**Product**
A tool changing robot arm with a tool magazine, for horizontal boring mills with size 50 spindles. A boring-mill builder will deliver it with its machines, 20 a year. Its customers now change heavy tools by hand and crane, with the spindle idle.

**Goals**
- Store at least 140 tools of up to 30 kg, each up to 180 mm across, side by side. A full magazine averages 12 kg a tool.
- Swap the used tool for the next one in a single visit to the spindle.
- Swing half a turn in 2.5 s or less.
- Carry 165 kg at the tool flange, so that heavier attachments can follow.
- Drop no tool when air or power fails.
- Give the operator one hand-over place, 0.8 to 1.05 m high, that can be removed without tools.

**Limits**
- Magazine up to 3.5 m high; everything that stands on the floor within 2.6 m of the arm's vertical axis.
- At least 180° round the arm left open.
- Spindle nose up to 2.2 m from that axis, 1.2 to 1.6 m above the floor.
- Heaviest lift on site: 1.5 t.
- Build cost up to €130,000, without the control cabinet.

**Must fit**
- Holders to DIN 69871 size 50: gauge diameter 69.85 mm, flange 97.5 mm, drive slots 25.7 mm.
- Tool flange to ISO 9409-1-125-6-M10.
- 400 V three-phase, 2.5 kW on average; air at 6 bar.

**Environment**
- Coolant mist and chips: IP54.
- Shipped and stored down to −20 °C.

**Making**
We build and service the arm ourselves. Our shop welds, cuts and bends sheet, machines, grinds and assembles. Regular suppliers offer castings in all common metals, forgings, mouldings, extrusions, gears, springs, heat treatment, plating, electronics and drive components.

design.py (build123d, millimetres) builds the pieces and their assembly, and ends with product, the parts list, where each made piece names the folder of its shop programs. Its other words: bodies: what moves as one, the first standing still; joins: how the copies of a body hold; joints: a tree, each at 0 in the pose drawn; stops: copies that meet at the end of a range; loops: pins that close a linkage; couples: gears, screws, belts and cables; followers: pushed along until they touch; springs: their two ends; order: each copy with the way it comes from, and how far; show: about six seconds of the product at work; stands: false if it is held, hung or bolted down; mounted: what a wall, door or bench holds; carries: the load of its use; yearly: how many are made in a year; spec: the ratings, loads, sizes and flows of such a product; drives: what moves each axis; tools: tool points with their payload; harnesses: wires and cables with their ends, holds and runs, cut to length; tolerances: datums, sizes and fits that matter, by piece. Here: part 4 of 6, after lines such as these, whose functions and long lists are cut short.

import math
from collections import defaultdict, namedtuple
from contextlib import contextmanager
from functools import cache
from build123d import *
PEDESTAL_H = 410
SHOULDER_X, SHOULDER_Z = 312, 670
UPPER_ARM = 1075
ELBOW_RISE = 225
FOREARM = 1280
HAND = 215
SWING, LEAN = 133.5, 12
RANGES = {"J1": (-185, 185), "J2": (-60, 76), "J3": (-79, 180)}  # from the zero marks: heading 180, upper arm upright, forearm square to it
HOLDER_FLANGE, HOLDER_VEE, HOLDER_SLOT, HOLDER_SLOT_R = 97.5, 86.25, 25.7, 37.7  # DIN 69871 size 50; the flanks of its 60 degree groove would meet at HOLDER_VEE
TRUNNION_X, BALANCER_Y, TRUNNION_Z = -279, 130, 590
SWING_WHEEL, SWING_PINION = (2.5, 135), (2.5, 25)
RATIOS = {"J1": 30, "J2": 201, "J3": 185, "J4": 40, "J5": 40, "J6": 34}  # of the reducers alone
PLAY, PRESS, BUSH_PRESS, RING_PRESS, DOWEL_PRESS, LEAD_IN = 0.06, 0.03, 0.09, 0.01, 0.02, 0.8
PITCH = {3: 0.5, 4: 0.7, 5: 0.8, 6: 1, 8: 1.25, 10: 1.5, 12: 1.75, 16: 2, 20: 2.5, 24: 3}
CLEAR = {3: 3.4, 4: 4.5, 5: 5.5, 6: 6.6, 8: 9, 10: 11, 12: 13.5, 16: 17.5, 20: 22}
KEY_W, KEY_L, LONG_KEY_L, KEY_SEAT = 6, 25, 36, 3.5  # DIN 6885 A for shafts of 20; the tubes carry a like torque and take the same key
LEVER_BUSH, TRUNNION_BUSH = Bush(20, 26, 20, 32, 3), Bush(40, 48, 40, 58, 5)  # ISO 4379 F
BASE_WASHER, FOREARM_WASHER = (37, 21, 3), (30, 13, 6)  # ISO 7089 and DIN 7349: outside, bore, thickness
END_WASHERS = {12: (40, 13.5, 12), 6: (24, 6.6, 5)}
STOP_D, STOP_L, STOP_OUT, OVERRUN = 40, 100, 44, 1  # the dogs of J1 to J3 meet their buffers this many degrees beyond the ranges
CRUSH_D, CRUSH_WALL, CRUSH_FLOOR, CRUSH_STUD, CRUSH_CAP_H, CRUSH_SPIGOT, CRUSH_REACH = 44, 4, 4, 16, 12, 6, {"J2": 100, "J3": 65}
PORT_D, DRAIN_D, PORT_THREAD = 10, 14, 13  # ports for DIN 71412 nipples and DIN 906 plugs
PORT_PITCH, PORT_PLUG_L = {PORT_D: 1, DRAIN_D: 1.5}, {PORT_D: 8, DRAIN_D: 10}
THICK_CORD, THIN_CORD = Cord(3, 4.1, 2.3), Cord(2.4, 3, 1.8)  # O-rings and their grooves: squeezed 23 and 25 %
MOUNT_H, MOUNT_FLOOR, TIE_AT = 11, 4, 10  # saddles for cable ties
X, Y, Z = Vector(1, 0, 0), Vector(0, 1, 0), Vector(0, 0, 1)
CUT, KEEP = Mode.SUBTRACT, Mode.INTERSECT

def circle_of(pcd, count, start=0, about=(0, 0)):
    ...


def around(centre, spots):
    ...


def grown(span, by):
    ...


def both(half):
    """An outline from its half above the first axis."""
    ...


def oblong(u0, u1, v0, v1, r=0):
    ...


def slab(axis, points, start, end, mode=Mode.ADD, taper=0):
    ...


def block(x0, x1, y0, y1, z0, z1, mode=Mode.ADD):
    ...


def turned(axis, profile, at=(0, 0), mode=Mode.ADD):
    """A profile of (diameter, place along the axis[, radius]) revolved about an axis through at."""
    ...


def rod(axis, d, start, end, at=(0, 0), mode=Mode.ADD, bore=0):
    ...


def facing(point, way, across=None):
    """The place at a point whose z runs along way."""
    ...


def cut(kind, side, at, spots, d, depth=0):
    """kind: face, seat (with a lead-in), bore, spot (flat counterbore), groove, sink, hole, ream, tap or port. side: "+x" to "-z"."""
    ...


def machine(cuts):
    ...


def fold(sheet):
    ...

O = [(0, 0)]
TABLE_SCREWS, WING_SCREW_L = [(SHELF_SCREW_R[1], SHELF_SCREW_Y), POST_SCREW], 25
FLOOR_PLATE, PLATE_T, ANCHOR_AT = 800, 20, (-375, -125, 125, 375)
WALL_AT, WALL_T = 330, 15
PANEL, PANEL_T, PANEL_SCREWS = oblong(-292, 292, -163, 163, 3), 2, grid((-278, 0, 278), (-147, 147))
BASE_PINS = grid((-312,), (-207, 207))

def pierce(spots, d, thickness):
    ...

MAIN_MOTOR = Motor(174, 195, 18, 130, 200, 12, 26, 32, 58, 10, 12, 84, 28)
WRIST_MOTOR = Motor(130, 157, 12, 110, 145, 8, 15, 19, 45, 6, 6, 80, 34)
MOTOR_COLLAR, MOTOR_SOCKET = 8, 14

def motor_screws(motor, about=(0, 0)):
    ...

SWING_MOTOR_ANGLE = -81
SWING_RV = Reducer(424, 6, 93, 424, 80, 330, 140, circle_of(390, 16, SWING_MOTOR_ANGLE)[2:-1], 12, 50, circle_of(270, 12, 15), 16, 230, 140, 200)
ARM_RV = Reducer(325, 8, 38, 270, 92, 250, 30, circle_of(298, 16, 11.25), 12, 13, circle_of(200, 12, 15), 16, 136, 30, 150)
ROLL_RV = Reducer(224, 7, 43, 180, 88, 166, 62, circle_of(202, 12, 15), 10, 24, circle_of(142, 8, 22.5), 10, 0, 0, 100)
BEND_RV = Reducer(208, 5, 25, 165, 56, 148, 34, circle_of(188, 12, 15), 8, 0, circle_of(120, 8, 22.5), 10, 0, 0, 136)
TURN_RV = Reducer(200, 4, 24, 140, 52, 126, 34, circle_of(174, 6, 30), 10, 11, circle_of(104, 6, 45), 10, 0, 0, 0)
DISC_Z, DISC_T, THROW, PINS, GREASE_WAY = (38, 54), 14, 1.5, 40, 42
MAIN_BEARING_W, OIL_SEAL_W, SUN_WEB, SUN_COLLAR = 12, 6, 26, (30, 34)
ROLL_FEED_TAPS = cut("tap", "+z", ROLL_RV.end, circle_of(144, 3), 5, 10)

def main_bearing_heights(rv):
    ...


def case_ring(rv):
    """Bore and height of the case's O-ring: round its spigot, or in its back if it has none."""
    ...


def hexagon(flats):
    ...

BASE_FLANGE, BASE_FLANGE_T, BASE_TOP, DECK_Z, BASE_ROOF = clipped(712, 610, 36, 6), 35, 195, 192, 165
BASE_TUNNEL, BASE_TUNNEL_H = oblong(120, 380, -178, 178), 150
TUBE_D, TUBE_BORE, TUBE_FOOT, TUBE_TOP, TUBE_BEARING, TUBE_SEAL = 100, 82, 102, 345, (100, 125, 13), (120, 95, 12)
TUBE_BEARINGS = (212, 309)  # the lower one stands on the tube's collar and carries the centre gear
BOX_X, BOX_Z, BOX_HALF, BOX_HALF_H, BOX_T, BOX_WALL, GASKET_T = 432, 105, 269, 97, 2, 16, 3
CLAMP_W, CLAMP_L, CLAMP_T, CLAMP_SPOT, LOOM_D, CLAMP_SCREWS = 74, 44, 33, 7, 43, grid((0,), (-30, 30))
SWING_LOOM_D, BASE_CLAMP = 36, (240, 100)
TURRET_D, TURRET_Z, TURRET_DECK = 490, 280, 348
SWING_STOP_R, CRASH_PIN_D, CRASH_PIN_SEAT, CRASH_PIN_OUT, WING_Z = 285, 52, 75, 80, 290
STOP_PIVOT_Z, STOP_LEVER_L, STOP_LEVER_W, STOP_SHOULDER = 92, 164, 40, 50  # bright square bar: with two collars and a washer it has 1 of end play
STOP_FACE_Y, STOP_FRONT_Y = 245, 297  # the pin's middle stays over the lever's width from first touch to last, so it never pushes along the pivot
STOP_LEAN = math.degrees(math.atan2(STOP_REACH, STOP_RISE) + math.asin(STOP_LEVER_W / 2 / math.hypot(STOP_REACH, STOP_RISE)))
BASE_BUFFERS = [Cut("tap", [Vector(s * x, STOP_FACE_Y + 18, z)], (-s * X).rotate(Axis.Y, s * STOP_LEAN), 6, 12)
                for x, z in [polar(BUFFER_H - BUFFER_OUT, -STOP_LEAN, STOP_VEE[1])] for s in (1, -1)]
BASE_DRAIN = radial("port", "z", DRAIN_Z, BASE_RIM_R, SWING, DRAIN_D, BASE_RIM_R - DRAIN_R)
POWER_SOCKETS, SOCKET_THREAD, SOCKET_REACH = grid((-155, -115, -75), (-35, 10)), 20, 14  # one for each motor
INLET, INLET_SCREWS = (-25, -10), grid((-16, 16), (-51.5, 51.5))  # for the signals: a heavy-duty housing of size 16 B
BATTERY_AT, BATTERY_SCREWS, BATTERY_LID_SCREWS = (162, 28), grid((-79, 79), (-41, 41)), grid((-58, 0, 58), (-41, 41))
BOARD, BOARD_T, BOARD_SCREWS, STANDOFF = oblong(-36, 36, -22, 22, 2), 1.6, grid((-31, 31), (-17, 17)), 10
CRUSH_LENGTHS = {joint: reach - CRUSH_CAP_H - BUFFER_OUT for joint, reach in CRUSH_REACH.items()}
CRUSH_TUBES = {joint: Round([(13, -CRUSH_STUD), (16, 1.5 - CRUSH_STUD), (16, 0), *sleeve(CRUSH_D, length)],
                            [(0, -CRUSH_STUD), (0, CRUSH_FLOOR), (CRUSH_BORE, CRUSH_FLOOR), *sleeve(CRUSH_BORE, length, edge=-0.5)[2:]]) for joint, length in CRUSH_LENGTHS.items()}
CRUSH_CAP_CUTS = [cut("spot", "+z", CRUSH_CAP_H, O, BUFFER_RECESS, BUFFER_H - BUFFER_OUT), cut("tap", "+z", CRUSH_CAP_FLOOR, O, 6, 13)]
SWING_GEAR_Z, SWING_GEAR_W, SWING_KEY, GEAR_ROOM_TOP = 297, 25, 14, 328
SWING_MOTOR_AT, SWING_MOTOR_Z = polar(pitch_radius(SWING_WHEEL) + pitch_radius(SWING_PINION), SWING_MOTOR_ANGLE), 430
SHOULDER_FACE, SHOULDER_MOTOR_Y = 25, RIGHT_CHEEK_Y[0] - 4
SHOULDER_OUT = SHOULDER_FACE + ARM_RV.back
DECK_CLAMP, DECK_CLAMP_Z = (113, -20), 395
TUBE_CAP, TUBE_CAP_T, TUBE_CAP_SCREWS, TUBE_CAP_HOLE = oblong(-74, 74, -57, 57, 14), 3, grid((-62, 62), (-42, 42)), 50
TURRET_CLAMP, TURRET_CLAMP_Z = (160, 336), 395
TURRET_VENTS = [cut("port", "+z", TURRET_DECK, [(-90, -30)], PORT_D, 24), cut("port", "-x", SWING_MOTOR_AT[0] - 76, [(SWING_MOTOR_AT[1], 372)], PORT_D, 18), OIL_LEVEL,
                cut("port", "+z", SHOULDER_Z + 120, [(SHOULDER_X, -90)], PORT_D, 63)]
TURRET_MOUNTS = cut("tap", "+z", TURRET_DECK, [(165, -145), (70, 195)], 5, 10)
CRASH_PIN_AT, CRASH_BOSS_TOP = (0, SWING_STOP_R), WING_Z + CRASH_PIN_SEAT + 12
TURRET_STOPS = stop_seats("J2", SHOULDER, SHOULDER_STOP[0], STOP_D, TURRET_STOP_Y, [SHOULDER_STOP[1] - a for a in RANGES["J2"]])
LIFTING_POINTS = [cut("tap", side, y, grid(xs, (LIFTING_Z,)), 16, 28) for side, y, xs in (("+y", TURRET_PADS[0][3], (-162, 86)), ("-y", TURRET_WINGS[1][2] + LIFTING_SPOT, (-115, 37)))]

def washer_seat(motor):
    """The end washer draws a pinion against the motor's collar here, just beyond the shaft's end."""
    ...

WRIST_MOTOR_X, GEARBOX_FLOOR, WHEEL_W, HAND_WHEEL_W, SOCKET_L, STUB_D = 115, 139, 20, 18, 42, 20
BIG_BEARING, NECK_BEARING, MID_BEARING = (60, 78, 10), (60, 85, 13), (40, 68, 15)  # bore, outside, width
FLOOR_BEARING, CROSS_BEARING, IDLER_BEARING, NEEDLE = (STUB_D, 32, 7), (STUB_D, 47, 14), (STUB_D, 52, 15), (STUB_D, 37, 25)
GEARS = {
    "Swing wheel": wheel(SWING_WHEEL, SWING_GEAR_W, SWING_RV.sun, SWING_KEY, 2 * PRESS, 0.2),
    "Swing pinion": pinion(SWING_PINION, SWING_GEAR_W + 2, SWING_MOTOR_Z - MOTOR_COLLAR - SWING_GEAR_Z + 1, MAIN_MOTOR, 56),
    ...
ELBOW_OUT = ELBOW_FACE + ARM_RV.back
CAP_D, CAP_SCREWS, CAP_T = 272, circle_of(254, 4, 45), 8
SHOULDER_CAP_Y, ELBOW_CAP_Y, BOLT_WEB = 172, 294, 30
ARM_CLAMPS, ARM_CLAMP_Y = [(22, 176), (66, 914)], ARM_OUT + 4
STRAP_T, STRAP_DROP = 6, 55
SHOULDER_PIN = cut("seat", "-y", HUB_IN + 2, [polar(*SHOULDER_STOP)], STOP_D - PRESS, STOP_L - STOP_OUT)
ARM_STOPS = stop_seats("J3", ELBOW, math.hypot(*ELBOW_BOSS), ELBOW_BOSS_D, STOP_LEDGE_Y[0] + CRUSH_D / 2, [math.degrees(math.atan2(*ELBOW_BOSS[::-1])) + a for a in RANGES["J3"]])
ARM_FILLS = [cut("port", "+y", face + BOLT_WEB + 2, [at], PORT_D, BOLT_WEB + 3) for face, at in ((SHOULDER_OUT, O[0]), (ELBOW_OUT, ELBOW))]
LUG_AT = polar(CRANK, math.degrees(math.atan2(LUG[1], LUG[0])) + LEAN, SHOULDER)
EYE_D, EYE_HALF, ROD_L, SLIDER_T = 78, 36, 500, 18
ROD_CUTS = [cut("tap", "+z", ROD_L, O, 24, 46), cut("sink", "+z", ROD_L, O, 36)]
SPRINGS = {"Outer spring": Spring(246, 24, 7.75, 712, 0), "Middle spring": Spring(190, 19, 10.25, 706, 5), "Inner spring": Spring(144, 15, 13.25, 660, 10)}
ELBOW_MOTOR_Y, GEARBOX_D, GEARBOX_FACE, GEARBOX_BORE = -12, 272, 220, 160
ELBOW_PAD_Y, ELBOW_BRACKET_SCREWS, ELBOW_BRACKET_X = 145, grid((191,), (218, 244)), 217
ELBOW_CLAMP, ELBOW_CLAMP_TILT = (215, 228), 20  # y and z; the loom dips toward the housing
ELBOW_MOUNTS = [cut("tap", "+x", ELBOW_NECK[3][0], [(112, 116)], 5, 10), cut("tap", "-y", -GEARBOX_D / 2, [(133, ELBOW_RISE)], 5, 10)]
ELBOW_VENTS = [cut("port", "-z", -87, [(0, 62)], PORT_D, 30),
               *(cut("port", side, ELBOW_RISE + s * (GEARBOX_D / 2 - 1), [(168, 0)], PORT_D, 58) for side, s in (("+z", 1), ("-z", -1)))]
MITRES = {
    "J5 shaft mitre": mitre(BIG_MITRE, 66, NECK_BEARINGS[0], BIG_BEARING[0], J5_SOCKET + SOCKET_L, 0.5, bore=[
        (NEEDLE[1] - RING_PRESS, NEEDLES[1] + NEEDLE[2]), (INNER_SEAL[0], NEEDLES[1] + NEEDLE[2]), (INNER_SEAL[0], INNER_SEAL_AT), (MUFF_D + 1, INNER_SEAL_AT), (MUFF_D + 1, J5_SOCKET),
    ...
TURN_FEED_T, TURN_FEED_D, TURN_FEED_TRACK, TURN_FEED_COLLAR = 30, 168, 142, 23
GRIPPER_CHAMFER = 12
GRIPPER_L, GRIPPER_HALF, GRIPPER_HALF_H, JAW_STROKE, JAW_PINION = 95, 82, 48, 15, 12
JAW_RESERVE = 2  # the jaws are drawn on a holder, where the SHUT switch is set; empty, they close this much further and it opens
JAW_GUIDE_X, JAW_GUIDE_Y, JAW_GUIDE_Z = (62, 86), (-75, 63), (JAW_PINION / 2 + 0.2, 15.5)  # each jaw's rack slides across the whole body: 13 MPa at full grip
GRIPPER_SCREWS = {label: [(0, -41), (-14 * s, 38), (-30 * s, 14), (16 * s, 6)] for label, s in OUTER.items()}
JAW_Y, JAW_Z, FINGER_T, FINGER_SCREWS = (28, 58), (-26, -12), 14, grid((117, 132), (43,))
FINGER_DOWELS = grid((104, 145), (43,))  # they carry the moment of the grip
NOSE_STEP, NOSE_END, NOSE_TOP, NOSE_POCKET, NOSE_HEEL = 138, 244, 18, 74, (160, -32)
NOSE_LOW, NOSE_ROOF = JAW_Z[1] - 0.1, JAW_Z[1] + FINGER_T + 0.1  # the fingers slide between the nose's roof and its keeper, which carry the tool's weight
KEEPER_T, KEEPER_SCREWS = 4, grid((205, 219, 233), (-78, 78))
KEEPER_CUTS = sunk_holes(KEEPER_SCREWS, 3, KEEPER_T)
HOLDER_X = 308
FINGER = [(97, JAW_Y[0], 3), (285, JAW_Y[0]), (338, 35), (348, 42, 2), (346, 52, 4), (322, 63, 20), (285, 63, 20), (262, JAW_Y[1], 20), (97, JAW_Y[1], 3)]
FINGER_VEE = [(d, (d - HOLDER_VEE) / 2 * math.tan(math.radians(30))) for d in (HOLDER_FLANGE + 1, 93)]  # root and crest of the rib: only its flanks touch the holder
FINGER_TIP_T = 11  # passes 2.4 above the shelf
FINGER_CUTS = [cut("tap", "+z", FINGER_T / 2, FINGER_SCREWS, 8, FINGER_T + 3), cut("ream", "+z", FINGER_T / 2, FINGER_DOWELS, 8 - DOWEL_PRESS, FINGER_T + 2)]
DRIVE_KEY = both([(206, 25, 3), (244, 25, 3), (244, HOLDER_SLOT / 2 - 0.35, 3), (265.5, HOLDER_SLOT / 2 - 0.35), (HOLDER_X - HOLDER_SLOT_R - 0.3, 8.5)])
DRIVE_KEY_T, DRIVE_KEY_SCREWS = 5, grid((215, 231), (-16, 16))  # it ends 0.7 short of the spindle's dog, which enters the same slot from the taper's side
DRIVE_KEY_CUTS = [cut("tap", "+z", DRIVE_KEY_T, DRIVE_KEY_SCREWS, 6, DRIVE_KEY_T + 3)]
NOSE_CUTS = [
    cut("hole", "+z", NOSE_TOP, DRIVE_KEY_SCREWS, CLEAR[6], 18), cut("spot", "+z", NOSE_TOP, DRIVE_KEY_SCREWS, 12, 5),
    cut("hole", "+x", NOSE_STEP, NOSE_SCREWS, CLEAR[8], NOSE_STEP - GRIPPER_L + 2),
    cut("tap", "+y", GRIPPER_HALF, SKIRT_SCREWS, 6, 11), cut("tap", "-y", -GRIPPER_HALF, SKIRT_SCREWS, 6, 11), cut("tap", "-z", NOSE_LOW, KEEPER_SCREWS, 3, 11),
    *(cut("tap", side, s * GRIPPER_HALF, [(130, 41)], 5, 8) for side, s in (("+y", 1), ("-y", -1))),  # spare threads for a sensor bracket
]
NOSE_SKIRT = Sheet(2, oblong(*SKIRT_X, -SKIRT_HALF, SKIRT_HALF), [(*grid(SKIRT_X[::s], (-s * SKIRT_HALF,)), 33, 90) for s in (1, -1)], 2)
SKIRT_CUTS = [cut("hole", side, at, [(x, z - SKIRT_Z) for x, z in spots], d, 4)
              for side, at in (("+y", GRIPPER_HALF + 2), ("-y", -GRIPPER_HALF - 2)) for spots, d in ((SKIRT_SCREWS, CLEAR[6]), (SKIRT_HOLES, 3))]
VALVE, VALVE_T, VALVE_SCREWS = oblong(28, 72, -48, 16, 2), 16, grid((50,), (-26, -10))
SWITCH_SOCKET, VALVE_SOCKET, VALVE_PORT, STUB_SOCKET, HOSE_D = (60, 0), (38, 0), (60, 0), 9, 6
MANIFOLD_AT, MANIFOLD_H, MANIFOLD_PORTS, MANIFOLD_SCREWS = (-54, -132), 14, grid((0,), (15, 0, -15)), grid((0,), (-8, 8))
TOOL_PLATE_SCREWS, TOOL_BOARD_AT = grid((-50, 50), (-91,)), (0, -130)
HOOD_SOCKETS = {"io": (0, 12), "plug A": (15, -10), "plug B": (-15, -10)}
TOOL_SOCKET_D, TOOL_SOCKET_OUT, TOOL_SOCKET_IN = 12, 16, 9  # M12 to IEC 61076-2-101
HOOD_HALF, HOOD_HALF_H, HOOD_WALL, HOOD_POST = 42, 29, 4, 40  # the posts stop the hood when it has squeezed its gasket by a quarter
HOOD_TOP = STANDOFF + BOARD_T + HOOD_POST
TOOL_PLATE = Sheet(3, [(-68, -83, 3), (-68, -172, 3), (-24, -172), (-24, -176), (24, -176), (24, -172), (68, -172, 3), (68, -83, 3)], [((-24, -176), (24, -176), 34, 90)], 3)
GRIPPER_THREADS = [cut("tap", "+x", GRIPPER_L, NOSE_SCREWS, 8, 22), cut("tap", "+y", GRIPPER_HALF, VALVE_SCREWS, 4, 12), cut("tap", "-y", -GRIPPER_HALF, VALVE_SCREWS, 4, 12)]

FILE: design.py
def make_gripper_body():
    with BuildPart() as body:
        slab("z", both([(0, GRIPPER_HALF - GRIPPER_CHAMFER), (GRIPPER_CHAMFER, GRIPPER_HALF), (GRIPPER_L, GRIPPER_HALF)]), -GRIPPER_HALF_H, GRIPPER_HALF_H)
        for s in (1, -1):
            block(*grown(JAW_GUIDE_X, 0.02), 3 - GRIPPER_HALF, GRIPPER_HALF - 3, *(sum(JAW_Z) / 2 + s * z for z in grown(JAW_GUIDE_Z, 0.02)), CUT)
            block(74, GRIPPER_L, s * (JAW_Y[0] - JAW_RESERVE), s * (JAW_Y[1] + JAW_STROKE), *grown(JAW_Z, 0.04), CUT)
            for z in (22, 38):  # the switches' heads
                rod("y", 9, s * (GRIPPER_HALF - 1), s * (GRIPPER_HALF + 4), (88, z))
        block(74, JAW_GUIDE_X[1] + 0.02, -JAW_Y[0], JAW_Y[0], *JAW_Z, CUT)
        block(70, GRIPPER_L, 40, 76, GRIPPER_HALF_H, GRIPPER_HALF_H + 8)  # the cover of the switches' setting screws
        rod("x", 6 + PLAY, 66, 92, (0, sum(JAW_Z) / 2), CUT)
        rod("z", 8, -GRIPPER_HALF_H - STUB_SOCKET, -GRIPPER_HALF_H, SWITCH_SOCKET)
        holes = GRIPPER_SCREWS["A"] + GRIPPER_SCREWS["B"][1:]
        machine([cut("hole", "+x", GRIPPER_L, holes, CLEAR[8], GRIPPER_L), cut("spot", "+x", GRIPPER_L, holes, 14, GRIPPER_L - 36),
                 *(c._replace(kind="spot") for c in GRIPPER_THREADS)])
    return body.part


def make_gripper_jaw():
    half = (JAW_Y[1] - JAW_Y[0]) / 2
    with BuildPart() as jaw:
        block(76, JAW_GUIDE_X[1] + 1, -half, half, 1 - JAW_PINION / 2, JAW_GUIDE_Z[0])
        block(JAW_GUIDE_X[1] + 1, 152, -half, half, *(z - sum(JAW_Z) / 2 for z in JAW_Z))
        block(*JAW_GUIDE_X, *(y - sum(JAW_Y) / 2 for y in JAW_GUIDE_Y), *JAW_GUIDE_Z)
        machine([cut("hole", "+z", 7, [(x, 0) for x, _ in FINGER_SCREWS], CLEAR[8], 20), cut("ream", "+z", 7, [(FINGER_DOWELS[0][0], 0)], 8, 20)])
        with BuildSketch():  # the second dowel stands in a slot
            with Locations((FINGER_DOWELS[1][0], 0)):
                SlotOverall(9, 8)
        extrude(amount=FINGER_T, both=True, mode=CUT)
    return jaw.part


def make_gripper_pinion():
    with BuildPart() as gear:
        rod("x", 6, 66.5, 91.5)
        rod("x", JAW_PINION, 76, 86)
    return gear.part


def make_valve():
    with BuildPart() as valve:
        slab("y", VALVE, -VALVE_T / 2, VALVE_T / 2)
        rod("z", 8, -GRIPPER_HALF_H - STUB_SOCKET, -GRIPPER_HALF_H, VALVE_SOCKET)
        rod("z", 11, -GRIPPER_HALF_H - STUB_SOCKET, -GRIPPER_HALF_H, VALVE_PORT, bore=HOSE_D)
        machine([cut("hole", "+y", VALVE_T / 2, VALVE_SCREWS, CLEAR[4], VALVE_T), cut("spot", "+y", VALVE_T / 2, VALVE_SCREWS, 8, 4), cut("spot", "-y", -VALVE_T / 2, VALVE_SCREWS, 8, 4)])
    return valve.part


def make_air_manifold():
    with BuildPart() as manifold:
        slab("z", oblong(-8, 8, -23, 23, 2), 0, MANIFOLD_H)
        for at in MANIFOLD_PORTS:
            rod("z", 11, MANIFOLD_H, MANIFOLD_H + STUB_SOCKET, at, bore=HOSE_D)
        pierce(MANIFOLD_SCREWS, 4, 8)
    return manifold.part


def finger_body():
    with BuildPart() as body:
        slab("z", FINGER, -FINGER_T / 2, FINGER_T / 2)
        turned("z", both([(0, FINGER_T), (FINGER_VEE[0][0], FINGER_T), *FINGER_VEE]), (HOLDER_X, 0), CUT)
        for s in (1, -1):
            block(NOSE_END, HOLDER_X + HOLDER_FLANGE, 0, GRIPPER_HALF, s * FINGER_TIP_T / 2, s * FINGER_T, CUT)
    return body.part


def make_finger():
    with BuildPart() as finger:
        add(finger_body())
        machine(FINGER_CUTS)
    return finger.part


def gripper_nose_body():
    with BuildPart() as body:
        block(GRIPPER_L, NOSE_END, -GRIPPER_HALF, GRIPPER_HALF, NOSE_LOW, NOSE_TOP)
        block(GRIPPER_L, NOSE_STEP, -GRIPPER_HALF, GRIPPER_HALF, NOSE_TOP, GRIPPER_HALF_H - 2)
        block(GRIPPER_L, NOSE_HEEL[0], -GRIPPER_HALF, GRIPPER_HALF, NOSE_HEEL[1], NOSE_LOW)
        block(GRIPPER_L, NOSE_END, -NOSE_POCKET, NOSE_POCKET, NOSE_HEEL[1], NOSE_ROOF, CUT)
    return body.part


def make_gripper_nose():
    with BuildPart() as nose:
        add(gripper_nose_body())
        machine(NOSE_CUTS)
    return nose.part


def make_finger_keeper():
    with BuildPart() as keeper:
        slab("z", oblong(KEEPER_SCREWS[0][0] - 7, KEEPER_SCREWS[-1][0] + 7, -GRIPPER_HALF, GRIPPER_HALF, 2), 0, KEEPER_T)
        machine(KEEPER_CUTS)
    return keeper.part


def make_nose_skirt():
    with BuildPart() as skirt:
        fold(NOSE_SKIRT)
        machine(SKIRT_CUTS)
    return skirt.part


def make_drive_key():
    with BuildPart() as key:
        slab("z", DRIVE_KEY, 0, DRIVE_KEY_T)
        machine(DRIVE_KEY_CUTS)
    return key.part


def make_tool_plate():
    with BuildPart() as plate:
        fold(TOOL_PLATE)
        pierce(TOOL_PLATE_SCREWS, CLEAR[5], TOOL_PLATE.t)
        pierce(around(TOOL_BOARD_AT, BOARD_SCREWS), CLEAR[3], TOOL_PLATE.t)
        pierce([(-y, z) for y, z in around(MANIFOLD_AT, MANIFOLD_SCREWS)], CLEAR[4], TOOL_PLATE.t)
    return plate.part


def hood_outline(more=0):
    return oblong(*grown((-HOOD_HALF, HOOD_HALF), more), *grown((-HOOD_HALF_H, HOOD_HALF_H), more), 7 + more)


def make_board_hood():
    with BuildPart() as hood:
        slab("z", hood_outline(), GASKET_T, HOOD_TOP + HOOD_WALL)
        slab("z", hood_outline(-HOOD_WALL), GASKET_T, HOOD_TOP, CUT)
        pierce(BOARD_SCREWS, CLEAR[3], HOOD_TOP + HOOD_WALL)
        pierce(HOOD_SOCKETS.values(), TOOL_SOCKET_D + 0.3, HOOD_TOP + HOOD_WALL)
    return hood.part


def make_hood_gasket():
    with BuildPart() as gasket:
        slab("z", hood_outline(1), 0, GASKET_T)
        slab("z", hood_outline(-HOOD_WALL - 1), 0, GASKET_T, CUT)
    return gasket.part


def make_tool_socket():
    with BuildPart() as socket:
        slab("z", hexagon(17), -4, 0)
        rod("z", TOOL_SOCKET_D, -TOOL_SOCKET_OUT, -4, bore=9)
        rod("z", TOOL_SOCKET_D, 0, TOOL_SOCKET_IN)
    return socket.part


def make_tool_board():
    with BuildPart() as board:
        slab("z", BOARD, 0, BOARD_T)
        pierce(BOARD_SCREWS, 3.2, BOARD_T)
    return board.part


# Assembly. Each copy gets its place, its body and its step in the order.
FLOOR = Pos()
BASE = Pos(0, 0, PEDESTAL_H)
TURRET = BASE * Rot(0, 0, SWING)
ARM = TURRET * Pos(SHOULDER_X, 0, SHOULDER_Z) * Rot(0, -LEAN, 0)
HOUSING = ARM * Pos(0, 0, UPPER_ARM) * Rot(0, LEAN, 0)
FORE = HOUSING * Pos(0, 0, ELBOW_RISE)
WRIST = FORE * Pos(FOREARM, 0, 0)
FLANGE = WRIST * Pos(HAND, 0, 0)
TOOL = FLANGE * Pos(TURN_FEED_T, 0, 0)
ROD_WAY = Vector(LUG_AT[0] - TRUNNION_X, 0, LUG_AT[1] - TRUNNION_Z).normalized()
BALANCER = TURRET * facing((TRUNNION_X, BALANCER_Y, TRUNNION_Z), ROD_WAY, Y.cross(ROD_WAY))
BOX = BASE * facing((BOX_X, 0, BOX_Z), -X, -Y)
SWING_CLAMPS = {"base": (BASE * facing((*BASE_CLAMP, BASE_TUNNEL_H - CLAMP_T), -Z), "ground"), "deck": (TURRET * Pos(*DECK_CLAMP, DECK_CLAMP_Z + CLAMP_T), "turret")}
HOOD = TOOL * facing((0, *TOOL_BOARD_AT), X, Y)
OVER = Rot(180, 0, 0)
STRAP, ARM_PAD = (ARM * facing((x, ARM_CLAMP_Y, z), Y, Z) for x, z in ARM_CLAMPS)
CLAMPS = {
    "turret": (TURRET * Pos(*TURRET_CLAMP, TURRET_CLAMP_Z + CLAMP_T), "turret"),
    "shoulder": (STRAP * Pos(-STRAP_DROP, 0, STRAP_T + CLAMP_T), "upper arm"),
    "arm": (ARM_PAD * Pos(0, 0, CLAMP_T), "upper arm"),
    "elbow": (HOUSING * facing((ELBOW_BRACKET_X + CLAMP_T, *ELBOW_CLAMP), X, -Y.rotate(Axis.X, ELBOW_CLAMP_TILT)), "forearm"),
}

YELLOW, BLACK, RED, GREY = "#e8c14a paint", "#262626 paint", "#e02428 plastic", "#7d8790 paint"
places, bodies, pieces = defaultdict(list), defaultdict(list, ground=[]), {}
joins, joints, couples, stops, followers, floor_pads, stages, motors, mounts = [], [], [], [], [], [], [[]], {}, {}


def point(frame, *at):
    return [round(v, 3) for v in (frame * Pos(*at)).position]


def way(frame, direction=Z):
    return [round(v, 6) for v in (frame * Pos(direction)).position - frame.position]


def copy_of(piece, place, body="ground", **joined):
    """joined names the join and the copy or copies that it is made to."""
    places[piece].append(place)
    name = f"{piece}-{len(places[piece])}"
    bodies[body].append(name)
    for how, others in joined.items():
        joins.extend([name, other, how] for other in ([others] if isinstance(others, str) else others))
    return name


def step(copies, comes_from, travel, *then):
    """then: the further moves by which the copies would leave their place."""
    moves = {"path": [[travel * v for v in comes_from], *then]} if then else {"from": comes_from, "travel": travel}
    stages[-1].append({"put": list(copies), **(moves if stages[-1] else {})})


def fit(piece, place, body="ground", side=Z, travel=300, **joined):
    """One copy that comes in from one side of its own frame."""
    name = copy_of(piece, place, body, **joined)
    step([name], way(place, side), travel)
    return name


@contextmanager
def aside(name, *moves):
    stages.append([])
    yield
    steps = stages.pop()
    stages[-1].append({"group": name, "steps": steps})
    step(["@" + name], *moves)


def screw_places(frame, side, at, spots):
    mouths = cut("hole", side, at, spots, 0)
    return [frame * facing(p, mouths.out) for p in mouths.points]


def fasten(d, length, seats, body="ground", sunk=False, then=(), black=False):
    piece = f"{'black ' * black}{'countersunk ' * sunk}screw".capitalize() + f" M{d}x{length}"
    finish = "blackened steel" if black or not sunk and (d > 6 or d == 5) else YELLOW if sunk and d in (4, 6) else "zinc steel"
    pieces[piece] = {"bought": f"{'ISO10642' if sunk else 'ISO4762'} M{d}x{length}", "finish": finish}
    step([copy_of(piece, seat, body) for seat in seats], way(seats[0]), length + (15 if then else 120), *then)


def screws(d, length, frame, side, at, spots, body="ground", sunk=False):
    fasten(d, length, screw_places(frame, side, at, spots), body, sunk)


def flange_screws(d, length, frame, at, spots, body, washer=0):
    """Screws round a neck along x, on washers of that thickness: half are brought in from above, half from below."""
    for s in (1, -1):
        seats, out = screw_places(frame, "+x", at, [p for p in spots if s * p[1] > 0]), way(frame, Z * s * 300)
        if washer:
            step([copy_of("Forearm washer", seat, body) for seat in seats], way(frame, X), length, out)
        fasten(d, length, [seat * Pos(0, 0, washer) for seat in seats], body, then=[out])


def fit_buffers(frame, seats, body):
    return [fit("Buffer", frame * facing(seat.points[0], seat.out, Y), body, travel=40) for seat in seats]


def fit_crush_tubes(joint, frame, seats, body):
    """Gives the buffers in their caps."""
    buffers = []
    for number, seat in enumerate(seats, 1):
        place = frame * facing(seat.points[0], seat.out, Y)
        cap = place * Pos(0, 0, CRUSH_LENGTHS[joint])
        with aside(f"{joint} stop {number}", way(place), CRUSH_STUD + 5, way(frame, Y * (300 if body == "turret" else -300))):
            fit("Crush cap", cap, body, press=fit(f"{joint} crush tube", place, body))
            buffers += fit_buffers(cap, CRUSH_CAP_CUTS[1:], body)
    return buffers


def oil_seal(size, place, body, seat, side=Z):
    """place lies on the seal's back, with z toward the oil."""
    name = f"Oil seal {size[1]}x{size[0]}"
    bought(name, f"oil seal TC {size[1]} x {size[0]} x {size[2]}, FKM", round((size[0] ** 2 - size[1] ** 2) * size[2] / 960), "black rubber", "rubber FKM")
    fit(name, place, body, side, press=seat)


def fit_tool_sockets(seats, wall, body):
    step([copy_of("Tool socket", seat, body) for seat in seats], way(seats[0], -Z), 60)
    step([copy_of("Tool socket nut", seat * Pos(0, 0, wall), body) for seat in seats], way(seats[0]), 80)


def fit_stop_pin(frame, seat, body, casting):
    return fit("Stop pin", frame * facing(seat.points[0] - seat.out * seat.depth, seat.out), body, press=casting)


def stud(piece, d, pitch, length):
    pieces[piece].setdefault("threads", []).append({"male": True, "d": d, "pitch": pitch, "from": [0, 0, 0], "to": [0, 0, -length]})


def bought(piece, name, grams, finish="ground steel", material="steel", tapped=()):
    """tapped: the cuts of the unit's own threads."""
    threads = [{"male": False, "d": c.d, "pitch": PITCH[c.d], "from": list(p), "to": list(p - c.out * c.depth)} for c in tapped for p in c.points]
    pieces[piece] = {"bought": name, "grams": grams, "finish": finish, "material": material, **({"threads": threads} if threads else {})}


def made(material, finish, *names):
    for name in names:
        pieces[name] = {"folder": name.lower().replace(" ", "_"), "material": material, "finish": finish}


def hinge(name, on, frame, axis=Z, moves=None, **more):
    joints.append({"name": name, "type": "hinge", "on": on, "moves": moves or name, "at": point(frame, 0, 0, 0), "axis": way(frame, axis), **more})


def couple(follows, drive, ratio, between, **more):
    couples.append({"follows": follows, "drive": drive, "ratio": ratio, "between": between, **more})

def bearing(size, place, outer, inner, side=Z, travel=300):
    """outer and inner: the body and the copy that each ring is pressed to."""
    name = f"Bearing {size[0]}x{size[1]}"
    rings = []
    for ring, (body, seat), share in (("outer", outer, 0.55), ("inner", inner, 0.45)):
        bought(f"{name} {ring} ring", BEARINGS[size][0], round(share * BEARINGS[size][1]), material="bearing steel")
        rings.append(copy_of(f"{name} {ring} ring", place, body, press=seat))
    step(rings, way(place, side), travel)


def reducer(name, rv, case, carrier, sun, side):
    """case and carrier: place and body; sun: piece, place and body, unless it comes on the motor's shaft."""
    parts = [copy_of(f"{name} case", *case), copy_of(f"{name} carrier", *carrier), *([copy_of(*sun)] if sun else []), copy_of(f"{name} seal", case[0] * Pos(0, 0, rv.front), case[1])]
    parts += [copy_of(f"{name} bearing", case[0] * Pos(0, 0, z), case[1]) for z in main_bearing_heights(rv)]
    parts.append(copy_of(f"{name} O ring", case[0] * Pos(0, 0, case_ring(rv)[1]), case[1]))
    if rv.face_ring:
        parts.append(copy_of(f"{name} face O ring", carrier[0] * Pos(0, 0, THICK_CORD.depth - THICK_CORD.d / 2), carrier[1]))
    if rv.cranks:
        parts += [copy_of(f"{name} disc", carrier[0] * Pos(throw, 0, z), carrier[1]) for z, throw in zip(DISC_Z, (THROW, -THROW))]
        parts += [copy_of(f"{name} crankshaft", carrier[0] * Pos(*at), carrier[1]) for at in circle_of(rv.cranks, 3)]
    step(parts, way(case[0], side), 500)
    return [parts[2], parts[1]]


def servo(joint, motor, place, body, phase=0, gear=None, sun_at=0, shares=(), dodge=None):
    """The motor of a joint, with its pinion or the reducer's sun gear. shares: the other joints that turn it too.

    dodge: how far it is held aside, until its pilot enters, to pass another wheel."""
    name, length = ("Main motor", 40) if motor is MAIN_MOTOR else ("Wrist motor", 25)
    spins, rotor = f"{joint} rotor", place * Rot(0, 0, phase)
    chain = [body, *(f"{spins} by {other}" for other in shares), spins]
    with aside(f"{joint} motor", way(place), *((6.5, dodge, way(place, Z * 400)) if dodge else (400,))):
        parts = [copy_of(f"{name} {part}", place, body) for part in ("case", "stator", "brake", "encoder", "cap")]
        parts += [copy_of(f"{name} bearing", place * Pos(0, 0, z), rider) for z, rider in zip((4, motor.length - 48), [*chain[1:-1], body, body])]
        parts += [copy_of(f"{name} O ring", place * Pos(0, 0, -2.9), body), copy_of(f"{name} rotor", rotor, spins)]
        step(parts, way(place), 0)
        if gear:
            hub = rotor * Pos(0, 0, -MOTOR_COLLAR) * OVER
            seat = washer_seat(motor)
            fit(gear, hub, spins)
            fit(f"Pinion washer {motor.end_screw}", hub * Pos(0, 0, seat), spins)
            screws(motor.end_screw, length, hub, "+z", seat + END_WASHERS[motor.end_screw][2], O, spins)
        else:
            fit(f"{joint} sun gear", rotor * Pos(0, 0, -sun_at), spins, -Z)
            screws(motor.end_screw, 50, rotor, "-z", -motor.reach - 1 - SUN_WEB, O, spins)
    screws(motor.screw, length, place, "+z", motor.flange, motor_screws(motor), body)
    for on, moves in zip(chain, chain[1:]):
        hinge(moves, on, place)
    motors[joint] = (motor, place, parts[0], parts[1], parts[-1])


def tie_mounts(frame, holes, body, **named):
    """A saddle on each tapped hole; named: the way that the bundle runs over it."""
    for (name, along), mouth in zip(named.items(), holes.points):
        place = frame * facing(mouth, holes.out, along)
        mounts[name] = (place, fit("Tie mount", place, body))
        screws(5, 12, place, "+z", MOUNT_FLOOR, O, body)


def board_on_posts(piece, place, wall, body):
    """place lies on the sheet that carries the board."""
    step([copy_of("Board post", place * Pos(*at), body) for at in BOARD_SCREWS], way(place), 100)
    screws(3, 6, place, "-z", -wall, BOARD_SCREWS, body)
    fit(piece, place * Pos(0, 0, STANDOFF), body, travel=100)


def close_ports(piece, frame, ports, body):
    for port in ports:
        fit(piece, frame * facing(port.points[0], port.out), body, travel=600)


STEEL, IRON, GEAR_STEEL, ALLOY = "mild steel S235", "ductile iron", "case-hardening steel 16MnCr5", "aluminium 6061-T6"
made(STEEL, BLACK, "Floor plate", "Pedestal side", "Pedestal front", "Pedestal panel", "Top plate", "Bolt pad", "Column face", "Column back", "Column web", "Stiffener", "Lifting eye",
     "Foot plate", "Floor pad", "Gusset side", "Gusset roof", "Ledge", "Shelf", "Floor tie", "Tie rail", "Table tie", "Post", "Post foot", "Post cap", "Table", "Table foot", "Handle",
     "Handle plate", "Head plate", "Tie beam")
made("steel C45", "blackened steel", "Locator", "Locator pin", "Drive key", "Stop lever")
made(IRON, BLACK, "Base")
made("cast iron", BLACK, "Shelf bracket")
made("steel DC01", BLACK, "Connector plate", "Battery lid")
made("aluminium A356", BLACK, "Connector box")
made("foam", "black rubber", "Box gasket", "Lid gasket", "Hood gasket")
made("structural steel S355", "blackened steel", "Crash pin")
made("aluminium 6063-T6", YELLOW, "J2 crush tube", "J3 crush tube")
made(ALLOY, YELLOW, "Crush cap")
made("brass C260", "tin", "Earth strip")
made("stainless steel 420", "steel", "Seal sleeve")
made("acetal (POM)", "black plastic", "Tube liner")
made(IRON, YELLOW, "Turret", "Upper arm", "Elbow housing", "Balancer housing", "Wrist housing", "J6 housing", "Wrist cheek")
made("aluminium A356", YELLOW, "Forearm")  # the foundry delivers it in temper T6
made(STEEL, YELLOW, "Loom guard", "Clamp strap", "Elbow bracket", "Elbow cheek", "Line bracket", "Balancer lid", "Tube cap")
made(ALLOY, YELLOW, "Loom clamp", "Swing clamp", "Shoulder cap", "Elbow cap", "Rear cover", "Gear cover")
made("alloy steel 42CrMo4", "steel", *GEARS)
made(GEAR_STEEL, "ground steel", *MITRES)
made("steel DC01", "steel", "Neck shim")
made("steel C45", "steel", "J4 shaft", "J5 shaft", "Cable tube", "Sliding plate", "Tool flange", "Bearing spacer", "Clamp ring")
made("alloy steel 42CrMo4", "steel", "J6 shaft", "Muff", "Rod eye")
made("alloy steel 42CrMo4", "chrome", "Balancer rod")
made("alloy steel 42CrMo4", YELLOW, "Trunnion pin", "Rod pin")
made("alloy steel 42CrMo4", "nickel steel", "Finger")
made("phosphor bronze", "bronze", "Guide bush", "Finger keeper")
made("spring steel", BLACK, *SPRINGS)
made(ALLOY, "grey anodised aluminium", "Gripper nose")
made("aluminium A356", GREY, "Gripper adapter")
made("aluminium 5052-H32", "grey anodised aluminium", "Nose skirt", "Tool plate")
made("PA12", "grey plastic", "Board hood")
made("FR4", "green", "Backup board", "Tool board")

BEARINGS = {
    TUBE_BEARING: ("sealed ball bearing 6820 C4, 100 x 125 x 13", 320), BIG_BEARING: ("sealed ball bearing 6812, 60 x 78 x 10", 105),
    NECK_BEARING: ("sealed ball bearing 6912, 60 x 85 x 13", 200), MID_BEARING: ("sealed ball bearing 6008 C3, 40 x 68 x 15", 190),
    CROSS_BEARING: ("sealed ball bearing 6204 C3, 20 x 47 x 14", 106), IDLER_BEARING: ("sealed ball bearing 6304 C3, 20 x 52 x 15", 145),
    FLOOR_BEARING: ("sealed ball bearing 6804 C3, 20 x 32 x 7", 18), NEEDLE: ("needle and angular-contact ball bearing NKIB 5904, 20 x 37 x 25", 107),
}
EARTH_NUT = (6, 10, 5.2)
for title, unit, rating, masses in (("Main motor", MAIN_MOTOR, "5.5 kW, 30 N m, 4000 rpm", (4500, 10500, 7000, 4500, 250, 300, 260, 1.6)),
                                    ("Wrist motor", WRIST_MOTOR, "2.5 kW, 10 N m, 4000 rpm", (1900, 3900, 2600, 2400, 250, 180, 150, 1.4))):
    label = f"AC servo motor 400 V {rating}, with 24 V brake, absolute encoder and thermal protector"
    for part, mass, look, stuff in zip(("case", "stator", "rotor", "brake", "encoder", "cap", "bearing", "O ring"), masses,
                                       ("#1c1c1c paint", "copper", "steel", "zinc steel", "black plastic", RED, "ground steel", "black rubber"),
                                       ("aluminium", "steel", "steel", "steel", "aluminium", "PBT-GF30", "bearing steel", "rubber NBR")):
        bought(f"{title} {part}", label, mass, look, stuff, [cut("tap", "-z", -unit.reach, O, unit.end_screw, 28)] if part == "rotor" else ())
for title, unit, rating, look, masses, suns in (
        ("J1 reducer", SWING_RV, "hollow, 4000 N m", "#77787a paint", (33000, 24000, 35, 330, 5200, 900), {"J1 sun gear": 4300}),
        ("Arm reducer", ARM_RV, "4900 N m", BLACK, (11500, 20000, 27, 250, 3700, 1100), {"J2 sun gear": 1300, "J3 sun gear": 2300}),
        ("J4 reducer", ROLL_RV, "hollow, greased for life, 1000 N m", BLACK, (5200, 11000, 18, 165), {"J4 sun gear": 1100}),
        ("J5 reducer", BEND_RV, "1000 N m", YELLOW, (3000, 6200, 16, 150), {"J5 sun gear": 280}),
        ("J6 reducer", TURN_RV, "600 N m", YELLOW, (3000, 4400, 14, 125), {"J6 sun gear": 205})):
    label = f"two-stage cycloidal reducer, {rating}, {' or '.join(str(RATIOS[sun[:2]]) for sun in suns)} to 1"
    for part, bore in (("O ring", case_ring(unit)[0]), ("face O ring", unit.face_ring)):
        if bore:
            bought(f"{title} {part}", label, round(bore / 36, 1), "black rubber", "rubber NBR")
    own_threads = {"carrier": [cut("tap", "-z", 0, unit.out_holes, unit.out_screw, 2 * unit.out_screw), *[ROLL_FEED_TAPS] * (unit is ROLL_RV)]} if unit.sunk else {
        "case": [cut("tap", "+z", unit.back, unit.case_holes, unit.case_screw, unit.back - unit.front)]}
    for part, mass in zip(("case", "carrier", "seal", "bearing", "disc", "crankshaft"), masses):
        bought(f"{title} {part}", label, mass, {"case": look, "seal": "black rubber"}.get(part, "ground steel"), "rubber NBR" if part == "seal" else "steel", own_threads.get(part, ()))
    for part, mass in suns.items():
        bought(part, label, mass)
GRIPPER = "long-finger parallel gripper with air cylinder 6 bar, 1600 N and 17 mm a jaw, jaws kept in step by a rack, with closing spring and two switches"
bought("Gripper body", GRIPPER, 4000, GREY, "aluminium", GRIPPER_THREADS)
bought("Gripper jaw", GRIPPER, 460)
bought("Gripper pinion", GRIPPER, 12)
bought("Valve", "5/2 solenoid valve 24 V 2 W, flanged", 110, GREY, "aluminium")
bought("Air manifold", "air manifold with three push-in ports for 6 mm hose", 30, GREY, "aluminium", [cut("tap", "-z", 0, MANIFOLD_SCREWS, 4, 8)])
bought("Tie mount", "screw-on saddle for cable ties, M5", 3, "black plastic", "PA6")
bought("Tube seal", "oil seal TC 95 x 120 x 12", 67, "black rubber", "rubber NBR")
bought("Gearbox O ring", "O-ring 235 x 2.4", 4.2, "black rubber", "rubber NBR")
bought("Cover O ring", "O-ring 190 x 2.4", 3.3, "black rubber", "rubber NBR")
bought("Neck O ring", "O-ring 80 x 2.4", 1.4, "black rubber", "rubber NBR")
bought("Trunnion bush", "self-lubricating bronze collar bush with graphite plugs, 40 x 48 x 40, collar 58 x 5", 210, "bronze", "bronze")
bought("Lever bush", "self-lubricating bronze collar bush with graphite plugs, 20 x 26 x 20, collar 32 x 3", 42, "bronze", "bronze")
bought("Pivot bush", "self-lubricating bronze bush with graphite plugs, 40 x 48 x 40", 175, "bronze", "bronze")
for part, name, mass in (("Circlip 47", "bore circlip DIN 472 47 x 1.75", 6.5), ("Circlip 52", "bore circlip DIN 472 52 x 2", 8.2), ("Circlip 60", "shaft circlip DIN 471 60 x 2", 12.9)):
    bought(part, name, mass, "blackened steel", "spring steel")
    pieces[part]["flexible"] = True
bought("Shim", "shim ring DIN 988 20 x 28 x 1, or as measured in steps of 0.05", 2.3)
bought("Rod wiper", "metal-cased rod wiper seal 50 x 60 x 7", 12, "black rubber", "rubber NBR")
bought("Loom grommet", "split rubber grommet for a 50 mm hole, 50 x 37, 3 mm panel", 20, "black rubber", "rubber NBR")
bought("Stop pin", "hardened dowel pin 40 m6 x 100, steel, DIN 7979", 985, "blackened steel")
bought("Buffer", "polyurethane stop buffer 20 x 10 with M6 stud", 9, "black rubber", "rubber")
bought("Shoulder screw", "shoulder screw ISO 7379 20 x 50, M16, class 12.9", 227, "blackened steel")
bought("Forearm washer", "hardened thick washer DIN 7349 13 x 30 x 6", 27, "zinc steel")
bought("Diamond dowel", "hardened and ground diamond dowel pin 16 m6 x 50, steel", 60)
bought("Power socket", "panel socket M23, 5 poles and a leading earth that is bonded to its shell, 630 V 28 A, thread M20 x 1.5", 55, "nickel brass", "brass")
bought("Entry plug", "hexagon screw plug M20 x 1.5, with its seal", 14, "black plastic", "PA6")
bought("Socket nut", "thin lock nut M20 x 1.5", 6, "nickel brass", "brass")
pieces["Socket nut"]["threads"] = [{"male": False, "d": SOCKET_THREAD, "pitch": 1.5, "from": [0, 0, 0], "to": [0, 0, 3]}]
bought("Tool socket", "panel socket M12, 8 poles, 30 V 2 A, IP67, with its seal, thread M12 x 1", 14, "nickel brass", "brass")
bought("Tool socket nut", "thin lock nut M12 x 1", 2, "nickel brass", "brass")
pieces["Tool socket nut"]["threads"] = [{"male": False, "d": TOOL_SOCKET_D, "pitch": 1, "from": [0, 0, 0], "to": [0, 0, 3]}]
bought("Toothed washer", "serrated lock washer DIN 6798 A 6.4", 0.4, "zinc steel", "spring steel")
for part, *thread in (("Buffer", 6, PITCH[6], 10), ("Shoulder screw", 16, PITCH[16], 22), *((part, SOCKET_THREAD, 1.5, -SOCKET_REACH) for part in ("Power socket", "Entry plug")),
                      ("Tool socket", TOOL_SOCKET_D, 1, -TOOL_SOCKET_IN), *((f"{joint} crush tube", 16, PITCH[16], CRUSH_STUD) for joint in CRUSH_TUBES)):
    stud(part, *thread)
bought("Cheek dowel", "hardened dowel pin 12 m6 x 40, steel, ISO 8734", 35)
bought("Finger dowel", "hardened dowel pin 8 m6 x 24, steel, ISO 8734", 9.4)
bought("Long key", "feather key 6 x 6 x 36 with round ends", 9.8)
bought("Key", "feather key 6 x 6 x 25 with round ends", 6.7)
bought("Cross key", "feather key 6 x 6 x 18 with square ends", 5.1)
bought("Pinion washer 12", "hardened shaft end washer 13.5 x 40 x 12", 105)
bought("Pinion washer 6", "hardened shaft end washer 6.6 x 24 x 5", 16)
bought("Rod nut", "hexagon lock nut M24, class 10", 110, "zinc steel", tapped=[cut("tap", "+z", 21, O, 24, 21)])
bought("Inlet", "heavy-duty panel socket, 72 poles, 250 V 10 A", 200, "#55585a paint", "aluminium", [cut("tap", "+z", 0, INLET_SCREWS, 4, 8)])
bought("Air inlet", "bulkhead push-in union M16 for 6 mm hose", 45, "nickel brass", "brass")
pieces["Air inlet"]["threads"] = [{"male": True, "d": 16, "pitch": 2, "from": [0, 0, 0], "to": [0, 0, 18]}]
bought("Battery box", "panel battery holder for 4 D cells in series, with leads", 110, "black plastic", "ABS", [cut("tap", "-z", 0, BATTERY_SCREWS + BATTERY_LID_SCREWS, 4, 10)])
bought("Cell", "alkaline D cell LR20, 1.5 V", 140, "zinc steel")
bought("Hood post", "hexagon standoff M3 x 40, male and female", 8.5, "brass", "brass", [cut("tap", "+z", HOOD_POST, O, 3, 7)])
pieces["Hood post"]["threads"].append({"male": True, "d": 3, "pitch": PITCH[3], "from": [0, 0, 0], "to": [0, 0, -6]})
bought("Board post", "hexagon standoff M3 x 10, tapped through", 1.6, "brass", "brass", [cut("tap", "-z", 0, O, 3, STANDOFF)])
bought("Grease nipple", "grease nipple M10x1, DIN 71412 A, straight", 6.1, "zinc steel")
bought("Grease plug", "taper screw plug DIN906 M10x1, steel, hexagon socket 5", 3.9, YELLOW)
bought("Drain plug", "taper screw plug DIN906 M14x1.5, steel, hexagon socket 7", 9.4, "blackened steel", "mild steel S235")
ROLL_FEED = "through-bore rotary feed-through, bore 80: slip ring 8 x 2 A 30 V and rotary union with one air way, 10 bar"
TURN_FEED = "rotary feed-through for a robot flange of 125: slip ring 8 x 2 A 30 V and rotary union with one air way, 10 bar, IP67"
for part, name, mass in (("J4 feed rotor", ROLL_FEED, 1100), ("J4 feed stator", ROLL_FEED, 760), ("J6 feed rotor", TURN_FEED, 1200), ("J6 feed stator", TURN_FEED, 620),
                         ("Port block", "plug-in port block of the through-bore rotary union and slip ring, with M12 socket, push-in port for 6 mm hose and face seal", 140)):
    bought(part, name, mass, GREY, "aluminium")
bought("Handle grip", "ribbed rubber grip sleeve 18 x 92 for a 10 mm bar", 16, "black rubber", "rubber NBR")
bought("Wing screw", "tall wing screw with collar, M10 by 25 long", 85, "blackened steel")
stud("Wing screw", 10, PITCH[10], WING_SCREW_L)
bought("Tie wing screw", "tall wing screw with collar, M8 by 25 long", 79, "blackened steel")
stud("Tie wing screw", 8, PITCH[8], WING_SCREW_L)
for part, size, reach in (("Grease nipple", PORT_D, 5.5), ("Grease plug", PORT_D, PORT_PLUG_L[PORT_D]), ("Drain plug", DRAIN_D, PORT_PLUG_L[DRAIN_D])):
    stud(part, size, PORT_PITCH[size], reach)
pieces["Rod eye"]["threads"] = [{"male": True, "d": 24, "pitch": 3, "from": [0, 0, -EYE_HALF - 5], "to": [0, 0, -EYE_HALF - 40]}]
pieces["Balancer rod"]["threads"] = [{"male": False, "d": 24, "pitch": 3, "from": [0, 0, ROD_L - 6], "to": [0, 0, ROD_L - ROD_CUTS[0].depth]},
                                     {"male": True, "d": 24, "pitch": 3, "from": [0, 0, 2 - SLIDER_T], "to": [0, 0, -SLIDER_T - 24]}]
pieces.update({"Levelling bolt": {"bought": "ISO4017 M16x40", "finish": "blackened steel"}, "Levelling screw": {"bought": "ISO4026 M16x25", "finish": "blackened steel"},
               "Jack screw": {"bought": "ISO4017 M8x25", "finish": "blackened steel"}, "Spring jack": {"bought": "ISO4026 M12x35"},
               "Levelling nut": {"bought": "ISO4035 M16", "finish": "blackened steel"}, "Lever washer": {"bought": "ISO7089 M20"}, "Earth washer": {"bought": "ISO7089 M6"},
               "Locator dowel": {"bought": "ISO2338 6x20", "finish": "blackened steel"}, "Base washer": {"bought": "ISO7089 M20", "finish": "blackened steel"},
               "Lifting plug": {"bought": "ISO4026 M16x16", "finish": YELLOW}, "Base dowel": {"bought": "ISO2338 16x50"}, "Tool dowel": {"bought": "ISO2338 10x20"}, "Inlet nut": {"bought": "ISO4035 M16"}, "Earth nut": {"bought": "ISO4032 M6"}})


def build_pedestal():
    plate = fit("Floor plate", FLOOR)
    walls = []
    for piece, outward in (("Pedestal side", X), ("Pedestal side", -X), ("Pedestal front", -Y), ("Pedestal front", Y)):
        walls.append(fit(piece, facing(outward * WALL_AT + Z * PEDESTAL_H / 2, outward, Z.cross(outward)), weld=[plate, *(walls[:2] if outward.Y else ())]))
    with aside("top plate", way(FLOOR), 300):
        top = fit("Top plate", Pos(0, 0, PEDESTAL_H - PLATE_T), weld=walls)
        step([copy_of("Bolt pad", Pos(0, 0, PEDESTAL_H - 2 * PLATE_T) * Rot(0, 0, turn), weld=top) for turn in range(0, 360, 90)], way(FLOOR, -Z), 50)
    for wall in places["Pedestal front"]:
        fit("Pedestal panel", wall * Pos(0, 0, WALL_T))
        screws(5, 12, wall, "+z", WALL_T + PANEL_T, PANEL_SCREWS)
    step([copy_of(piece, BASE * Pos(*at, -16), press=top) for piece, at in zip(("Base dowel", "Diamond dowel"), BASE_PINS)], way(BASE), 60)


def build_swing():
    seat = TURRET * Pos(0, 0, DECK_Z)
    sun = seat * Rot(0, 0, SWING_MOTOR_ANGLE)
    fit("Turret", TURRET, "turret")
    tie_mounts(TURRET, TURRET_MOUNTS, "turret", window=Y, wing=Y - X / 2)
    pin = fit("Crash pin", TURRET * Pos(*CRASH_PIN_AT, WING_Z), "turret", -Z)
    screws(10, 35, TURRET, "+z", CRASH_BOSS_TOP, [CRASH_PIN_AT], "turret")
    for side in LIFTING_POINTS:
        step([copy_of("Lifting plug", TURRET * facing(p, side.out), "turret") for p in side.points], way(TURRET, side.out), 100)
    fit("Tube seal", TURRET * Pos(0, 0, GEAR_ROOM_TOP + TUBE_SEAL[2]) * OVER, "turret", press="Turret-1")
    with aside("swing gearing", way(BASE, -Z), 200):
        pair = reducer("J1 reducer", SWING_RV, (seat, "turret"), (seat, "ground"), ("J1 sun gear", sun, "J1 sun"), Z)
        fit("Swing wheel", sun * Pos(0, 0, SWING_GEAR_Z - DECK_Z), "J1 sun", press="J1 sun gear-1")
        for z, side in zip(TUBE_BEARINGS, (-Z, Z)):
            bearing(TUBE_BEARING, TURRET * Pos(0, 0, z), ("J1 sun", "J1 sun gear-1"), ("ground", ()), side)
    screws(12, 65, seat, "-z", SWING_RV.front + SWING_RV.sunk, SWING_RV.case_holes, "turret")
    pivot = BASE * facing((0, STOP_FACE_Y, STOP_PIVOT_Z), Y, Z)
    with aside("base", way(BASE, -Z), 400):
        base = fit("Base", BASE)
        tube = fit("Cable tube", BASE, press=base)
        fit("Tube liner", BASE * Pos(0, 0, BASE_ROOF), side=-Z, press=tube, snap=tube)
        close_ports("Drain plug", BASE, [BASE_DRAIN], "ground")
        buffers = fit_buffers(BASE, BASE_BUFFERS, "ground")
        leaning = pivot * Pos(0, 0, LEVER_BUSH.t + 0.5) * Rot(0, 0, STOP_LEAN)
        with aside("stop lever", way(pivot), 300):
            lever = fit("Stop lever", leaning, "stop lever")
            for face in (OVER, Pos(0, 0, STOP_LEVER_W)):
                fit("Lever bush", leaning * face, "stop lever", press=lever)
        fit("Lever washer", pivot * Pos(0, 0, STOP_SHOULDER - BASE_WASHER[2]))
        fit("Shoulder screw", pivot)
    screws(16, 55, TURRET, "-z", BASE_ROOF + 2, SWING_RV.out_holes)
    with aside("tube cap", way(BASE), 600):
        fit("Loom grommet", TURRET * Pos(0, 0, TURRET_DECK + TUBE_CAP_T), "turret", snap=fit("Tube cap", TURRET * Pos(0, 0, TURRET_DECK), "turret"))
    screws(5, 12, TURRET, "+z", TURRET_DECK + TUBE_CAP_T, TUBE_CAP_SCREWS, "turret")
    hinge("J1", "ground", seat, moves="turret", range=[a + 180 - SWING for a in RANGES["J1"]])
    hinge("stop lever", "ground", pivot, range=[-2 * STOP_LEAN, 0])
    stops.extend({"joint": "stop lever", "at": at, "between": [lever, buffer]} for at, buffer in zip((0, -2 * STOP_LEAN), buffers))
    followers.append({"joint": "stop lever", "between": [lever, pin], "pushed": True})
    hinge("J1 sun", "turret", sun)
    servo("J1", MAIN_MOTOR, TURRET * Pos(*SWING_MOTOR_AT, SWING_MOTOR_Z) * Rot(0, 0, -90), "turret", 90 + SWING_MOTOR_ANGLE, "Swing pinion")
    couple("J1 sun", "J1", -RATIOS["J1"], pair, unit=True)
    couple("J1 rotor", "J1 sun", -SWING_WHEEL[1] / SWING_PINION[1], ["Swing pinion-1", "Swing wheel-1"])
    close_ports("Grease plug", TURRET, TURRET_VENTS, "turret")


def arm_joint(joint, case, case_body, carrier):
    output = reducer("Arm reducer", ARM_RV, (case, case_body), (carrier, "upper arm"), None, -Z)[1]
    screws(12, 40, case, "-z", ARM_RV.front + ARM_RV.sunk, ARM_RV.case_holes, case_body)
    couple(f"{joint} rotor", joint, -RATIOS[joint], [f"{joint} sun gear-1", output], unit=True)


def close_hub(cap, carrier_y, cap_y, z):
    screws(16, 55, ARM * Pos(0, 0, z), "+y", carrier_y + BOLT_WEB, ARM_RV.out_holes, "upper arm")
    place = ARM * facing((0, cap_y, z), Y)
    step([copy_of(cap, place, "upper arm")], way(place), 32, way(ARM, X * 7), way(place, Z * 200))
    screws(6, 20, place, "+z", CAP_T, CAP_SCREWS, "upper arm", sunk=True)


def buffered(joint, dog, buffers):
    reach = [a + LEAN for a in grown(RANGES[joint], OVERRUN)]
    stops.extend({"joint": joint, "at": at, "between": [dog, buffer]} for at, buffer in zip(reach, buffers))
    return reach


def build_shoulder():
    case = TURRET * facing((SHOULDER_X, SHOULDER_OUT, SHOULDER_Z), -Y)
    arm_joint("J2", case, "turret", ARM * facing((0, SHOULDER_OUT, 0), -Y))
    buffers = fit_crush_tubes("J2", TURRET, TURRET_STOPS, "turret")
    with aside("upper arm", way(ARM, Y), 400):
        pin = fit_stop_pin(ARM, SHOULDER_PIN, "upper arm", fit("Upper arm", ARM, "upper arm"))
        close_ports("Grease nipple", ARM, ARM_FILLS, "upper arm")
    close_hub("Shoulder cap", SHOULDER_OUT, SHOULDER_CAP_Y, 0)
    hinge("J2", "turret", case, -Z, "upper arm", range=buffered("J2", pin, buffers[::-1]))
    servo("J2", MAIN_MOTOR, case * Pos(0, 0, SHOULDER_OUT - SHOULDER_MOTOR_Y) * Rot(0, 0, 180), "turret", sun_at=SHOULDER_OUT - SHOULDER_MOTOR_Y)


def build_elbow():
    case = HOUSING * facing((0, ELBOW_OUT, 0), -Y)
    buffers = fit_crush_tubes("J3", ARM, ARM_STOPS, "upper arm")
    with aside("elbow", way(case), 300):
        housing = fit("Elbow housing", HOUSING, "forearm")
        close_ports("Grease plug", HOUSING, ELBOW_VENTS, "forearm")
        tie_mounts(HOUSING, ELBOW_MOUNTS[0], "forearm", neck=Y + Z)
        tie_mounts(HOUSING, ELBOW_MOUNTS[1], "forearm", gearbox=X)
        arm_joint("J3", case, "forearm", ARM * facing((0, ELBOW_OUT, UPPER_ARM), -Y))
    close_hub("Elbow cap", ELBOW_OUT, ELBOW_CAP_Y, UPPER_ARM)
    hinge("J3", "upper arm", case, Z, "forearm", range=buffered("J3", housing, buffers))
    servo("J3", MAIN_MOTOR, case * Pos(0, 0, ELBOW_OUT - ELBOW_MOTOR_Y) * Rot(0, 0, -90), "forearm", sun_at=ELBOW_OUT - ELBOW_MOTOR_Y)


def fit_mitre(piece, place, body):
    """A mitre with the shim on its shank."""
    name = fit(piece, place, body)
    fit("Shim", place * Pos(0, 0, MITRES[piece].blank.outside[-3][1]), "J6 shaft by J5" if body == "J6 shaft" else body)
    return name


def fit_key(piece, place, body):
    middle, length = MITRES[piece].keyseat
    fit("Key" if length == KEY_L else "Long key", place * Pos(STUB_D / 2 - KEY_SEAT, 0, middle), body, X, 60)


def fit_hub_mitre(joint, place):
    with aside(f"{joint} hub mitre", way(place, -Z), 200):
        joins.append([fit_mitre(f"{joint} hub mitre", place, f"{joint} sun"), f"{joint} sun gear-1", "press"])
        fit_key(f"{joint} hub mitre", place, f"{joint} sun")
